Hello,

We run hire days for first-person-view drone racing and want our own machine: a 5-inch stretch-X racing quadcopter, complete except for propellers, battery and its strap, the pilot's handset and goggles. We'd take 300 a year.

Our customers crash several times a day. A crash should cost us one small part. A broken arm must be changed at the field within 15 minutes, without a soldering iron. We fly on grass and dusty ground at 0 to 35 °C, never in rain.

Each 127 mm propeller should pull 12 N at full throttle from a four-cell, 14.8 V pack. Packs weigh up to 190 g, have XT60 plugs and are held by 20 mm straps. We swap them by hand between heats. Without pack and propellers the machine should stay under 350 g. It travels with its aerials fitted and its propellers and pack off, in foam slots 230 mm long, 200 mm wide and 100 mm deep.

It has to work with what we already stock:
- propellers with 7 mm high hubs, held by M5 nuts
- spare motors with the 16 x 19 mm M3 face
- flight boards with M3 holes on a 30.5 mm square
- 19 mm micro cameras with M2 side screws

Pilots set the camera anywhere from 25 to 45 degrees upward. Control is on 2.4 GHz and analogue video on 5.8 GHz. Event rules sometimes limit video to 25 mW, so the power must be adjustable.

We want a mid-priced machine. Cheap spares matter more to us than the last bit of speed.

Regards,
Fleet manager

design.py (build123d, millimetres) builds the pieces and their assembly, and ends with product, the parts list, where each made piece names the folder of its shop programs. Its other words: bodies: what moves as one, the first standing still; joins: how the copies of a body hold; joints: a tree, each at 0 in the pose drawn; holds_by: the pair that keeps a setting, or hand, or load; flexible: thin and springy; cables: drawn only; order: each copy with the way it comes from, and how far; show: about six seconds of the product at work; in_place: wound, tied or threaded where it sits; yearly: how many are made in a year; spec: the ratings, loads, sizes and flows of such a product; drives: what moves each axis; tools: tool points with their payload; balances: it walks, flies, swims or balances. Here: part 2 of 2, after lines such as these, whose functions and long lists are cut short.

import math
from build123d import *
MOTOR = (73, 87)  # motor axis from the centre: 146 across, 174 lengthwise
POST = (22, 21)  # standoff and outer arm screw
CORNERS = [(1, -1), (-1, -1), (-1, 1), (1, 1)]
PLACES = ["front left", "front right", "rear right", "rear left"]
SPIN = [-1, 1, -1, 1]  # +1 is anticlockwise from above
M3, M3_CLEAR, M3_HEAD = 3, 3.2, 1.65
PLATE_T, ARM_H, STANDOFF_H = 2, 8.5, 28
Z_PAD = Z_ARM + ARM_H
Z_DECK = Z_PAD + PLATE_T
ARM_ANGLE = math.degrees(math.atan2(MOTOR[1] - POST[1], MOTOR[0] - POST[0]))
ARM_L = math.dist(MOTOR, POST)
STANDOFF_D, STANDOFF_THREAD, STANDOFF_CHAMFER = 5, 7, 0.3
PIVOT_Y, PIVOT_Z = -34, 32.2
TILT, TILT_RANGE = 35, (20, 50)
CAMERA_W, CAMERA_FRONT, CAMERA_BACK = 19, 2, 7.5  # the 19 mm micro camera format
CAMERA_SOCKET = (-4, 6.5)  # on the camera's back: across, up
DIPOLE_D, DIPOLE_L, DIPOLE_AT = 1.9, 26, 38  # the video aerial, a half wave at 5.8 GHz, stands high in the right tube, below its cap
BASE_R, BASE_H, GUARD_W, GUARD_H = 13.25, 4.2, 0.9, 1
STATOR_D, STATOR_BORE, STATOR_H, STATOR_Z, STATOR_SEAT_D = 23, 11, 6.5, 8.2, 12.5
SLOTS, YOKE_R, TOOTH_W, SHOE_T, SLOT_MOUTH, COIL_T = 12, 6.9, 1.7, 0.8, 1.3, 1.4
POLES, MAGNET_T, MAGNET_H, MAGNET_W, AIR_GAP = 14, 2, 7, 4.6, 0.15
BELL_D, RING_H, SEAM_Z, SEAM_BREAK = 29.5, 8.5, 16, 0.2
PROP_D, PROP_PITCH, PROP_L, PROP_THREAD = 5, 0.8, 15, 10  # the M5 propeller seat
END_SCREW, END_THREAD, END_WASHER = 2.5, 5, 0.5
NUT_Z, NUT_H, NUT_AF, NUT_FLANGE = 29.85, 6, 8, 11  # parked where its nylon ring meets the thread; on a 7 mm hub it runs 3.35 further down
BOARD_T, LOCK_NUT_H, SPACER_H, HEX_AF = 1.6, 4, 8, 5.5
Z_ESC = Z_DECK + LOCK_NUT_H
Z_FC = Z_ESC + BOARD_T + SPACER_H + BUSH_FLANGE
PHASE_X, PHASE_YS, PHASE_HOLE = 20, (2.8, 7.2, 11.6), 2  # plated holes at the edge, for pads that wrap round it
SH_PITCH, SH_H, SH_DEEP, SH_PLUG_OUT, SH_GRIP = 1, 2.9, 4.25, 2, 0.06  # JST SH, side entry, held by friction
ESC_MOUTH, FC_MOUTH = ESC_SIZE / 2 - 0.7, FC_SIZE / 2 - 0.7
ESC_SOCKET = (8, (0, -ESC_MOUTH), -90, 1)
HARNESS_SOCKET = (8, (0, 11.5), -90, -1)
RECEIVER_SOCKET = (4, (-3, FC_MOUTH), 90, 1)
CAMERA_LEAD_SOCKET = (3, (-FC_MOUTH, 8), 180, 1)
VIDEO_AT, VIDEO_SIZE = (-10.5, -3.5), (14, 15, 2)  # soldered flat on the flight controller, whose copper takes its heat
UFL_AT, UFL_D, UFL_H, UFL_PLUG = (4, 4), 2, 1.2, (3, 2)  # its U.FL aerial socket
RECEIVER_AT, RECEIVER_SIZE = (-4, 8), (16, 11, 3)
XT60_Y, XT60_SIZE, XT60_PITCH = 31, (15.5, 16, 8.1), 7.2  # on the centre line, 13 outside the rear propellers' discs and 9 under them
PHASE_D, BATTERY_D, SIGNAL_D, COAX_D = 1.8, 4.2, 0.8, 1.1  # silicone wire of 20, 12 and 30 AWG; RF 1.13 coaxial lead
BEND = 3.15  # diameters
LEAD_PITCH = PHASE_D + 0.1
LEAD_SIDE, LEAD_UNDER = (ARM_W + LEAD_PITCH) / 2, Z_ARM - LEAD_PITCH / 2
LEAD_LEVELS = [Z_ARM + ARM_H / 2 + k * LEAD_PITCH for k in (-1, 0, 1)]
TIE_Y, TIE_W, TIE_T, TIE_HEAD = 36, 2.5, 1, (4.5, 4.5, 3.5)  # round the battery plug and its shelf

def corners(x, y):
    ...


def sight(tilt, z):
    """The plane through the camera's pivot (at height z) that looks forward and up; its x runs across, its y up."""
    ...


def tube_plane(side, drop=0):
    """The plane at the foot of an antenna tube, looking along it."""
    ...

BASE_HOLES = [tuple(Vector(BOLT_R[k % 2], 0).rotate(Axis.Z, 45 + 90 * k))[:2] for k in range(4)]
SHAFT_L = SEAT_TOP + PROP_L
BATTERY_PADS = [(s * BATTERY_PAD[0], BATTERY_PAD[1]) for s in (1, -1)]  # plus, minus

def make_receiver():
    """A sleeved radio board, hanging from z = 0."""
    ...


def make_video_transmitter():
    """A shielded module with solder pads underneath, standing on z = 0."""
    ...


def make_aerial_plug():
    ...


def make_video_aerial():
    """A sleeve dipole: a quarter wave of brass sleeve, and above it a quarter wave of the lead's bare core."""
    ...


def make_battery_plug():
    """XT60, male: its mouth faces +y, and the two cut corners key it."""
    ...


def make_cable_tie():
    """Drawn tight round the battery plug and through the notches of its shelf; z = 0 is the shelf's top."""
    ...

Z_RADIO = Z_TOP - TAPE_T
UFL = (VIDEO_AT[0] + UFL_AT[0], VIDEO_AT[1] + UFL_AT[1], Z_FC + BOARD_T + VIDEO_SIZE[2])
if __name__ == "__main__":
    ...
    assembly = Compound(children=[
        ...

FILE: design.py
        Pos(*RECEIVER_AT, Z_RADIO) * make_receiver(),  # Receiver-1
        Pos(*VIDEO_AT, Z_FC + BOARD_T) * make_video_transmitter(),  # Video transmitter-1
        Pos(*UFL) * make_aerial_plug(),  # Aerial plug-1
        tube_plane(-1).offset(DIPOLE_AT).location * make_video_aerial(),  # Video aerial-1
        Pos(0, XT60_Y, Z_DECK) * make_battery_plug(),  # Battery plug-1
        Pos(0, TIE_Y, Z_DECK) * make_cable_tie(),  # Cable tie-1
    ])


def copies(name, count, first=1):
    return [f"{name}-{k}" for k in range(first, first + count)]


def motor_copies(name, n, count):
    """The copies of a piece, of which each motor has count, that belong to motor n (1 to 4)."""
    return copies(name, count, (n - 1) * count + 1)


def female(d, pitch, start, end):
    return {"male": False, "d": d, "pitch": pitch, "from": start, "to": end}


def male(d, pitch, start, end):
    return {"male": True, "d": d, "pitch": pitch, "from": start, "to": end}


def motor_steps(n):
    up, down = {"from": [0, 0, 1], "travel": 40}, {"from": [0, 0, -1], "travel": 20}
    lower, upper = ([f"Bearing outer ring-{k}", f"Bearing inner ring-{k}"] for k in (2 * n - 1, 2 * n))
    # When its glue has cured, each rotor is balanced on its journal in two planes to ISO 21940 G2.5 (0.02 g mm), by epoxy putty in the gaps between the magnets
    rotor = [{"put": [f"Bell cap-{n}"]}, {"put": [f"Motor shaft-{n}"], "from": [0, 0, -1], "travel": 30}, {"put": [f"Flux ring-{n}"], **down},
             {"put": motor_copies("Magnet", n, POLES), **down}]
    return [{"group": f"rotor {n}", "steps": rotor},
            {"group": f"motor {n}", "steps": [
                {"put": [f"Motor base-{n}"]}, {"put": [f"Lead grommet-{n}"], **up}, {"put": lower, **down}, {"put": upper, **up},
                {"put": [f"Stator-{n}", f"Winding-{n}"], **up},
                {"put": [f"@rotor {n}"], **up}, {"put": [f"End float ring-{n}"], **down}, {"put": [f"Shaft washer-{n}"], **down}, {"put": [f"Shaft screw-{n}"], **down}]},
            {"put": [f"@motor {n}"], **up}, {"put": motor_copies("Motor screw", n, 4), **down}]


def way_out(socket):
    return [round(math.cos(math.radians(socket[2]))), round(math.sin(math.radians(socket[2]))), 0]


Z_PLUGS, Z_MODULES = Z_FC + BOARD_T + SH_H / 2, Z_RADIO - RECEIVER_SIZE[2] / 2
AERIAL_L = 72


def cable(d, colour, way):
    """A wire on the frame, laid through the corners of its way and rounded at each."""
    way = [Vector(*corner) for corner in way]
    legs = [(b - a).normalized() for a, b in zip(way, way[1:])]
    points = [(way[0], legs[0])]
    for corner, before, after in zip(way[1:], legs, legs[1:]):
        reach = BEND * d * math.tan(math.radians(before.get_angle(after)) / 2)
        points += [(corner - before * reach, before), (corner + after * reach, after)]
    return {"d": d, "finish": f"{colour} rubber", "through": [["frame", list(at), list(heading)] for at, heading in points + [(way[-1], legs[-1])]]}


def along_arm(u, v, z):
    """On the rear left arm: u from its outer screw toward the motor, v toward the quad's side."""
    return Vector(u, -v, z).rotate(Axis.Z, ARM_ANGLE) + Vector(POST)


def motor_lead(sx, sy, k):
    """Lead k drops through a window of the motor's base, rounds the pad, follows the arm's rear face, climbs past the standoff and is soldered on top of the speed controller."""
    level, start = LEAD_LEVELS[k], ARM_L + 0.7 - (k - 1) * LEAD_PITCH
    way = [along_arm(start, 9.5, Z_PAD + STATOR_Z - COIL_T + 0.2)]
    tier = k if sy < 0 else 2 - k  # 0 is the lowest along the arm, and takes the nearest pad
    low, soldered = LEAD_LEVELS[tier], Z_ESC + BOARD_T + PHASE_D / 2
    high, pad, climb = soldered + 0.3 + tier * LEAD_PITCH, PHASE_YS[2 - tier], 0.8 * tier
    if sy < 0:
        way += [along_arm(*at) for at in ((start, 11.6, level + 0.6), (ARM_L - 9.4, 12, level), (ARM_L - 14.5, 5.9, level), (ARM_L - 20.5, LEAD_SIDE, level),
                                          (10 + climb, LEAD_SIDE, low), (climb - 1.5, 6.2, high))]
    else:
        # The rear leads pass under the arm, which turns their order over, and come in between standoff and spacer
        under = ARM_L - 13 - 2.9 * k
        way += [along_arm(*at) for at in ((start, 11.6, level), (ARM_L - 9.6 - 1.2 * k, 12.4, level - 1.9 + 0.15 * k), (under, 8.2 - 1.6 * k, LEAD_UNDER),
                                          (under - 3, -9.8 + 1.8 * k, LEAD_UNDER), (under - 12 + k, -5.2, low), (under - 19, -LEAD_SIDE, low),
                                          (11 + climb, -LEAD_SIDE, low), (climb + 1.4, -6.2, high - 2.5))]
        way += [(16.4, 21.4, high), (20.9, 16.3, high)]
    way += [(PHASE_X + 0.9, pad + 3 + tier, high)] * (tier > 0)
    return cable(PHASE_D, "black", [(sx * x, sy * y, z) for x, y, z in way + [(PHASE_X, pad, soldered)]])


def battery_lead(pad, pole, colour):
    """Straight aft from its pad, and down to the plug on the shelf."""
    high, low, cup = Z_ESC + BOARD_T + BATTERY_D / 2 + 0.5, Z_DECK + XT60_SIZE[2] / 2, pole * XT60_PITCH / 2
    return cable(BATTERY_D, colour, [(*pad, high), (pad[0] - pole * 1.2, pad[1] + 3.5, high), (cup, XT60_Y - 4, low), (cup, XT60_Y, low)])


def pin_places(socket):
    """Where the wires leave a socket's plug, along the board's edge."""
    pins, (x, y), facing, _ = socket
    return [(y if facing % 180 == 0 else x) + (k - (pins - 1) / 2) * SH_PITCH for k in range(pins)]


def harness_wire(x, colour):
    """It turns back over its socket and hangs slack under the flight controller, so that it can be plugged with that board lifted."""
    low, high, start, end = Z_ESC + BOARD_T + SH_H / 2, Z_FC - SH_H / 2, -ESC_MOUTH - SH_PLUG_OUT, HARNESS_SOCKET[1][1] - SH_PLUG_OUT
    turned_back, sag = low + 2 * BEND * SIGNAL_D + 0.1, low + 0.7
    return cable(SIGNAL_D, colour, [(x, start, low), (x, start - 3, low), (x, start - 3, turned_back), (x, start + 8, turned_back), (x, start + 12, sag),
                                    (x, end - 7, sag), (x, end - 2, high), (x, end, high)])


PLUG_END = FC_MOUTH + SH_PLUG_OUT
LOOP = PLUG_END + 3.2


def receiver_wire(x, colour):
    return cable(SIGNAL_D, colour, [(x, PLUG_END, Z_PLUGS), (x, LOOP, Z_PLUGS), (x, LOOP, Z_MODULES), (x, RECEIVER_AT[1] + RECEIVER_SIZE[1] / 2, Z_MODULES)])


def camera_wire(y, colour):
    """It leaves the camera parallel to the pivot's line, so that tilting twists it and shifts its end only a little."""
    aside, high = y - CAMERA_LEAD_SOCKET[1][1], Z_PLUGS + 5.4
    wire = cable(SIGNAL_D, colour, [(-PLUG_END, y, Z_PLUGS), (-LOOP, y, Z_PLUGS), (-LOOP, y, high), (aside - 11.5, y, high), (aside - 11.5, -10, high)])
    end = sight(TILT, PIVOT_Z).from_local_coords((CAMERA_SOCKET[0] - 2.5, CAMERA_SOCKET[1] + 0.85 * aside, -CAMERA_BACK - 0.75))
    wire["through"].append(["camera", list(end), [1, 0, 0]])
    return wire


def receiver_aerial():
    """It lies loose in the left tube, and has a loop to spare, so that the top plate lifts off."""
    tube, x, front = tube_plane(1), RECEIVER_AT[0] + 2, RECEIVER_AT[1] - RECEIVER_SIZE[1] / 2
    return cable(COAX_D, "grey", [(x, front, Z_MODULES), (x, front - 12, Z_MODULES), (x + 8, front - 12, Z_MODULES), (x + 8, front + 12, Z_MODULES),
                                  tube.offset(-3.8).origin, tube.offset(AERIAL_L).origin])


def video_coax():
    """From its plug on the transmitter, in a slack bow, up the right tube to the dipole."""
    tube, (x, y, z) = tube_plane(-1), Vector(UFL) + Vector(0, UFL_PLUG[0] / 2, UFL_PLUG[1] - COAX_D / 2)
    return cable(COAX_D, "grey", [(x, y, z), (x, y + 2, z), (x - 4, y + 7, z + 1), (x - 1.5, y + 13, z + 1), tube.offset(-3.8).origin, tube.offset(DIPOLE_AT).origin])


# Rails
#   14.8 V, 60 A steady and 120 A for seconds: 4S pack -> XT60 plug (180 A for seconds) -> two 12 AWG leads -> speed controller, with 470 uF, twelve ceramic capacitors
#     and a 17 V clamp across it; on by a 1.5 A fuse and the harness to the flight controller (0.2 A). As on every racer, the pack and the main leads have no fuse
#   5 V, 2 A: converter on the flight controller -> camera (0.12 A), receiver (0.07 A), video transmitter (0.3 A), spare socket
#   3.3 V: regulator on the flight controller (0.6 A) -> processor, gyro and on-screen display; converter on the speed controller (2 A) -> its four drivers
# Motors: each has three half bridges (60 A) and a driver on the speed controller, and three 20 AWG leads (15 A steady, 30 A peak); they have no brakes or
#   encoders, the driver's three comparators read the rotor's place from the idle phase
# Sensors: two shunts in the pack's return give 12.5 mV an ampere to the flight controller, and above 130 A the drivers cut their bridges; the gyro and the pack's
#   voltage divider are on the flight controller; the camera's three wires go to it, and its video, with volts and charge written in, on to the video transmitter
# Aerials: the receiver's in the left tube, the video transmitter's in the right
# Commands: receiver -> four wires -> flight controller -> harness (four throttle lines, telemetry, current, pack, ground) -> speed controller
# Stop: the pilot's arming switch, or a lost radio link, stops all four motors; pulling the XT60 plug cuts the supply
cables = [
    *[motor_lead(sx, sy, k) for sx, sy in CORNERS for k in range(3)],
    battery_lead(BATTERY_PADS[0], 1, "red"), battery_lead(BATTERY_PADS[1], -1, "black"),
    *map(harness_wire, pin_places(ESC_SOCKET), ("red", "black", *["white"] * 4, "yellow", "green")),
    *map(receiver_wire, pin_places(RECEIVER_SOCKET), ("white", "yellow", "black", "red")),
    *map(camera_wire, pin_places(CAMERA_LEAD_SOCKET), ("yellow", "black", "red")),
    receiver_aerial(), video_coax(),
]

CARBON = "phenolic laminate"
NYLON = "PA12"
ABOVE, BELOW = {"from": [0, 0, 1], "travel": 45}, {"from": [0, 0, -1], "travel": 30}
MOTOR_NUMBERS = range(1, 5)
THRUST = 12  # N from one 5-inch propeller at full throttle
WOUND_STATOR = "frameless brushless motor stator 2306.5, 12 slots, wound for 2400 rpm/V, 14.8 V 30 A"
MICRO_CAMERA = "micro FPV camera 19 x 19 with 2.3 mm lens and brass M2 inserts, 5 V 0.6 W"

product = {
    "name": "Inch stretch-X FPV racing quadcopter",
    "yearly": 300,
    "pieces": {
        "Arm": {"folder": "arm", "material": CARBON, "finish": "#1c1a19 plastic"},
        "Bottom plate": {"folder": "bottom_plate", "material": CARBON, "finish": "#1c1a19 plastic"},
        "Middle plate": {"folder": "middle_plate", "material": CARBON, "finish": "#1c1a19 plastic"},
        "Top plate": {"folder": "top_plate", "material": CARBON, "finish": "#2e2c2a plastic"},
        "Battery pad": {"folder": "battery_pad", "material": "rubber NR", "finish": "black rubber"},
        "Standoff": {"folder": "standoff", "material": "aluminium 6061-T6", "finish": "black anodised",
                     "threads": [female(M3, 0.5, [0, 0, 0], [0, 0, STANDOFF_THREAD]), female(M3, 0.5, [0, 0, STANDOFF_H], [0, 0, STANDOFF_H - STANDOFF_THREAD])]},
        "Nose": {"folder": "nose", "material": NYLON, "finish": "#b02cb0 plastic"},
        "Antenna mount": {"folder": "antenna_mount", "material": NYLON, "finish": "#b02cb0 plastic"},
        "Antenna tube": {"folder": "antenna_tube", "material": "PA6", "finish": "black plastic"},
        "Motor base": {"folder": "motor_base", "material": "aluminium 6061-T6", "finish": "black anodised",
                       "threads": [female(M3, 0.5, [x, y, 0], [x, y, BASE_H]) for x, y in BASE_HOLES]},
        "Bell cap": {"folder": "bell_cap", "material": "aluminium 6061-T6", "finish": "black anodised"},
        "Flux ring": {"folder": "flux_ring", "material": "mild steel S235", "finish": "black paint"},
        "Motor shaft": {"folder": "motor_shaft", "material": "stainless steel 420", "finish": "stainless steel",
                        "threads": [male(PROP_D, PROP_PITCH, [0, 0, SHAFT_L], [0, 0, SHAFT_L - PROP_THREAD]), female(END_SCREW, 0.45, [0, 0, 0], [0, 0, END_THREAD])]},
        "Lead grommet": {"folder": "lead_grommet", "material": "silicone", "finish": "black rubber"},
        "Speed controller": {"folder": "speed_controller", "material": "FR4", "finish": "black plastic"},
        "Flight controller": {"folder": "flight_controller", "material": "FR4", "finish": "#3a2440 plastic"},
        "Foam tape": {"folder": "foam_tape", "material": "foam", "finish": "black foam"},
        "Stator": {"bought": WOUND_STATOR, "material": "electrical steel M270-35A", "finish": "#20352c paint", "grams": 7.5},
        "Winding": {"bought": WOUND_STATOR, "material": "copper", "finish": "copper", "grams": 5},
        "Magnet": {"bought": "arc magnet N52SH 7 x 4.6 x 2", "material": "neodymium", "finish": "nickel", "grams": 0.48},
        "Bearing outer ring": {"bought": "BEARING 684"},
        "Bearing inner ring": {"bought": "BEARING 684"},
        "End float ring": {"bought": "ORING 4x1", "material": "silicone", "finish": "black rubber"},
        "Shaft washer": {"bought": "ISO7089 M2.5", "finish": "stainless steel"},
        "Shaft screw": {"bought": "ISO7380 M2.5x4", "finish": "blackened steel"},
        "Propeller nut": {"bought": "low flanged nylon-insert lock nut M5, aluminium", "material": "aluminium 7075-T6", "finish": "black anodised", "grams": 0.7,
                          "threads": [female(PROP_D, PROP_PITCH, [0, 0, 0], [0, 0, NUT_H - 1.3])]},
        "Motor screw": {"bought": "ISO7380 M3x12", "finish": "blackened steel"},
        "Outer arm screw": {"bought": "ISO7380 M3x18", "finish": "blackened steel"},
        "Inner arm screw": {"bought": "ISO7380 M3x22", "finish": "blackened steel"},
        "Arm dowel": {"bought": "ISO2338 3x12", "finish": "stainless steel"},
        "Top screw": {"bought": "ISO7380 M3x6", "finish": "blackened steel"},
        "Lock nut": {"bought": "ISO10511 M3", "finish": "blackened steel"},
        "Camera screw": {"bought": "ISO4762 M2x6", "finish": "blackened steel"},
        "Wave washer": {"bought": "DIN137 M2", "finish": "blackened steel"},
        "Spacer": {"bought": "nylon hexagon spacer M3 x 8, tapped through", "material": "PA6", "finish": "black plastic", "grams": 0.17,
                   "threads": [female(M3, 0.5, [0, 0, 0], [0, 0, SPACER_H])]},
        "Board bush": {"bought": "silicone damping grommet M3 for a 4 mm hole", "material": "silicone", "finish": "black rubber", "grams": 0.05},
        "Stack screw": {"bought": "ISO7045 M3x6", "finish": "blackened steel"},
        "Tube cap": {"bought": "vinyl end cap for 1/8 inch tube, 14 long", "material": "PVC", "finish": "black plastic", "grams": 0.2},
        "Camera": {"bought": MICRO_CAMERA, "material": "ABS", "finish": "#e8e2dc plastic", "grams": 4,
                   "threads": [female(2, 0.4, [s * CAMERA_W / 2, 0, 0], [s * (CAMERA_W / 2 - 4), 0, 0]) for s in (1, -1)]},
        "Lens": {"bought": MICRO_CAMERA, "material": "glass", "finish": "#1a1a1a plastic", "grams": 1.6},
        "Capacitor": {"bought": "polymer capacitor 470 uF 35 V, 4 A ripple, 8 x 16, legs sleeved", "material": "aluminium", "finish": "black plastic", "grams": 1.3},
        "Capacitor bed": {"bought": "neutral-cure silicone adhesive", "material": "silicone", "finish": "black rubber", "grams": 0.05},
        "Harness socket": {"bought": "JST SH socket SM08B-SRSS-TB", "material": "PA6", "finish": "#efe6d2 plastic", "grams": 0.15},
        "Harness plug": {"bought": "JST SH plug SHR-08V-S", "material": "PA6", "finish": "white plastic", "grams": 0.1},
        "Radio socket": {"bought": "JST SH socket SM04B-SRSS-TB", "material": "PA6", "finish": "#efe6d2 plastic", "grams": 0.1},
        "Radio plug": {"bought": "JST SH plug SHR-04V-S", "material": "PA6", "finish": "white plastic", "grams": 0.06},
        "Camera socket": {"bought": "JST SH socket SM03B-SRSS-TB", "material": "PA6", "finish": "#efe6d2 plastic", "grams": 0.08},
        "Camera plug": {"bought": "JST SH plug SHR-03V-S", "material": "PA6", "finish": "white plastic", "grams": 0.05},
        "Spare socket": {"bought": "JST SH socket SM06B-SRSS-TB", "material": "PA6", "finish": "#efe6d2 plastic", "grams": 0.12},
        "Receiver": {"bought": "2.4 GHz radio receiver, 5 V 0.35 W", "material": "FR4", "finish": "black plastic", "grams": 1.5},
        "Video transmitter": {"bought": "5.8 GHz solder-on video transmitter, 25 to 200 mW, with pit mode and thermal cut-back, 5 V 1.5 W", "material": "FR4",
                              "finish": "nickel", "grams": 1.2},
        "Aerial plug": {"bought": "U.FL coaxial plug", "material": "phosphor bronze", "finish": "gold", "grams": 0.05},
        "Video aerial": {"bought": "5.8 GHz sleeve dipole antenna for a 2 mm antenna tube, on coaxial lead", "material": "brass C260", "finish": "brass", "grams": 0.2},
        "Battery plug": {"bought": "XT60 battery plug, male, 60 A steady, 180 A for seconds", "material": "PA6", "finish": "black plastic", "grams": 3.5},
        "Lead tape": {"bought": "self-adhesive cloth tape, 25 wide", "material": "fabric", "finish": "#1c1a19 plastic", "grams": 0.08},
        "Cable tie": {"bought": "cable tie 100 x 2.5, cut short", "material": "PA6", "finish": "black plastic", "grams": 0.2, "flexible": True},
    },
    "bodies": {
        "frame": ["Bottom plate-1"],
        **{f"{place} rotor": [f"Motor shaft-{n}", f"Bell cap-{n}", f"Flux ring-{n}", f"Shaft washer-{n}", f"Shaft screw-{n}", f"Propeller nut-{n}",
                              f"End float ring-{n}", *motor_copies("Magnet", n, POLES), *motor_copies("Bearing inner ring", n, 2)] for n, place in zip(MOTOR_NUMBERS, PLACES)},
        "camera": ["Camera-1", "Lens-1", *copies("Camera screw", 2), *copies("Wave washer", 2)],
    },
    "joins": [
        *[[f"Motor shaft-{n}", f"Bell cap-{n}", "press"] for n in MOTOR_NUMBERS],
        *[[f"Flux ring-{n}", f"Bell cap-{n}", "press"] for n in MOTOR_NUMBERS],  # wetted with the magnets' glue
        *[[magnet, f"{seat}-{n}", "glue"] for n in MOTOR_NUMBERS for magnet in motor_copies("Magnet", n, POLES) for seat in ("Flux ring", "Bell cap")],
        *[[f"{piece}-{n}", f"Motor base-{n}", "glue"] for n in MOTOR_NUMBERS for piece in ("Stator", "Lead grommet")],
        *[[bearing, f"Motor base-{n}", "press"] for n in MOTOR_NUMBERS for bearing in motor_copies("Bearing outer ring", n, 2)],
        *[[dowel, "Bottom plate-1", "press"] for dowel in copies("Arm dowel", 2)],
        *[["Nose-1", post, "press"] for post in copies("Standoff", 2)],
        *[["Antenna mount-1", post, "press"] for post in copies("Standoff", 2, 3)],
        *[["Antenna mount-1", tube, "glue"] for tube in copies("Antenna tube", 2)],
        ["Video aerial-1", "Antenna tube-2", "glue"],  # a drop of silicone on its sleeve
        *[[f"Tube cap-{k}", f"Antenna tube-{k}", "press"] for k in (1, 2)],
        *[[part, "Speed controller-1", "solder"] for part in ("Capacitor-1", "Harness socket-1")],
        *[[part, "Flight controller-1", "solder"] for part in ("Harness socket-2", "Radio socket-1", "Camera socket-1", "Spare socket-1", "Video transmitter-1")],
        # The plugs hold by the friction of their contacts and side ribs, and pull out by hand
        *[[f"{lead} plug-{k}", f"{lead} socket-{k}", "press"] for lead, k in (("Harness", 1), ("Harness", 2), ("Radio", 1), ("Camera", 1))],
        ["Aerial plug-1", "Video transmitter-1", "press"],
        ["Foam tape-1", "Top plate-1", "glue"], ["Receiver-1", "Foam tape-1", "glue"], ["Battery pad-1", "Bottom plate-1", "glue"],
        *[[f"Lead tape-{n}", f"Arm-{n}", "glue"] for n in MOTOR_NUMBERS],
        *[["Capacitor bed-1", held, "glue"] for held in ("Speed controller-1", "Capacitor-1")],
        *[["Cable tie-1", held, "tie"] for held in ("Middle plate-1", "Battery plug-1")],
        # Thread-locking compound, on these and on every other screw that has no lock nut, nylon thread or wave washer
        *[[f"Shaft screw-{n}", f"Motor shaft-{n}", "glue"] for n in MOTOR_NUMBERS],
    ],
    "joints": [
        *[{"name": f"{place} motor", "type": "hinge", "on": "frame", "moves": f"{place} rotor", "at": [x, y, Z_PAD + STATOR_Z], "axis": [0, 0, 1]}
          for place, (x, y) in zip(PLACES, corners(*MOTOR))],
        {"name": "camera tilt", "type": "hinge", "on": "frame", "moves": "camera", "at": [0, PIVOT_Y, PIVOT_Z], "axis": [-1, 0, 0],
         "range": [limit - TILT for limit in TILT_RANGE], "holds_by": ["Camera screw-1", "Nose-1"]},
    ],
    # 2400 rpm/V is 0.004 N m an ampere, and idling takes 1 A: 15 A steady, 30 A at full throttle, 28,000 rpm under a 5-inch propeller
    "drives": [{"joint": f"{place} motor", "by": [f"Stator-{n}", f"Flux ring-{n}"], "rated": 0.055, "peak": 0.115, "speed": 28000 * 6, "brake": False}
               for n, place in zip(MOTOR_NUMBERS, PLACES)],
    "tools": [{"on": "Bottom plate-1", "at": [0, 0, 0], "payload_kg": 0.19}],  # the pack, drawn against the pad by its strap, which passes through the strap way
    "balances": True,  # it flies, once propellers and pack are on
    "cables": cables,
    "order": [
        {"put": ["Bottom plate-1"]},
        {"put": copies("Arm dowel", 2), **ABOVE},
        {"put": ["Arm-1", "Arm-3"], **ABOVE},
        {"put": ["Arm-2", "Arm-4"], **ABOVE},
        {"put": ["Middle plate-1"], **ABOVE},
        {"put": copies("Inner arm screw", 4) + copies("Outer arm screw", 4), **BELOW},
        {"put": copies("Lock nut", 4), **ABOVE},
        {"put": copies("Standoff", 4), **ABOVE},
        *[step for n in MOTOR_NUMBERS for step in motor_steps(n)],
        {"group": "speed controller", "steps": [
            {"put": ["Speed controller-1"]}, {"put": ["Harness socket-1"], **ABOVE}, {"put": ["Capacitor-1"], **BELOW}, {"put": ["Capacitor bed-1"], "in_place": "poured"},
            {"put": ["Harness plug-1"], "from": way_out(ESC_SOCKET), "travel": 4}]},
        {"put": ["@speed controller"], **ABOVE},
        {"put": copies("Spacer", 4), **ABOVE},
        # The motors' and the plug's leads are laid on their pads and soldered from above
        {"put": copies("Lead tape", 4), "in_place": "wound"},
        {"put": ["Battery plug-1"], **ABOVE},
        {"put": ["Cable tie-1"], "in_place": "tied"},
        {"group": "flight controller", "steps": [
            {"put": ["Flight controller-1"]}, {"put": ["Harness socket-2"], **BELOW}, {"put": ["Radio socket-1", "Camera socket-1", "Spare socket-1", "Video transmitter-1"], **ABOVE},
            {"put": copies("Board bush", 4), **ABOVE}, {"put": ["Harness plug-2"], "from": way_out(HARNESS_SOCKET), "travel": 4}]},
        {"put": ["@flight controller"], "from": [0, 0, 1], "travel": 15},
        {"put": copies("Stack screw", 4), **ABOVE},
        {"group": "nose", "steps": [
            {"put": ["Nose-1"]},
            {"put": ["Camera-1", "Lens-1"], "path": [list(-5 * sight(TILT, 0).z_dir), [0, 30, 0]]},
            *[{"put": [f"{piece}-{k}"], "from": [side, 0, 0], "travel": 15} for piece in ("Wave washer", "Camera screw") for k, side in ((1, 1), (2, -1))]]},
        {"put": ["@nose"], **ABOVE},
        {"put": ["Camera plug-1"], "from": way_out(CAMERA_LEAD_SOCKET), "travel": 4},
        {"group": "antennas", "steps": [
            {"put": ["Antenna mount-1"]},
            *[{"put": [f"{piece}-{k}"], "from": list(tube_plane(side).z_dir), "travel": 20} for piece in ("Antenna tube", "Tube cap") for k, side in ((1, 1), (2, -1))],
            {"put": ["Video aerial-1"], "from": list(-tube_plane(-1).z_dir), "travel": DIPOLE_AT + DIPOLE_L}]},
        {"put": ["@antennas"], **ABOVE},
        {"put": ["Aerial plug-1"], "from": [0, 0, 1], "travel": 4},
        {"group": "top", "steps": [{"put": ["Top plate-1"]}, {"put": ["Foam tape-1"], **BELOW}, {"put": ["Receiver-1"], **BELOW}]},
        {"put": ["@top"], "from": [0, 0, 1], "travel": 15},
        {"put": copies("Top screw", 4), **ABOVE},
        {"put": ["Radio plug-1"], "from": way_out(RECEIVER_SOCKET), "travel": 4},
        {"put": ["Battery pad-1"], **BELOW},
        {"put": copies("Propeller nut", 4), **ABOVE},
    ],
    "show": [
        {"move": {"camera tilt": TILT_RANGE[0] - TILT}, "seconds": 0.6},
        {"move": {"camera tilt": TILT_RANGE[1] - TILT}, "seconds": 1},
        {"move": {f"{place} motor": 360 * spin for place, spin in zip(PLACES, SPIN)}, "seconds": 1.4},
        {"move": {"camera tilt": 0, **{f"{place} motor": 2880 * spin for place, spin in zip(PLACES, SPIN)}}, "seconds": 3, "steady": True},
    ],
    "spec": {"grams": 270, "size": [2 * MOTOR[0] + BELL_D, 2 * MOTOR[1] + BELL_D, None], "volts": 14.8,
             "loads": [{"on": f"Motor shaft-{n}", "newtons": THRUST, "way": [0, 0, 1], "at": [x, y, Z_PAD + NUT_Z]} for n, (x, y) in zip(MOTOR_NUMBERS, corners(*MOTOR))]},
}
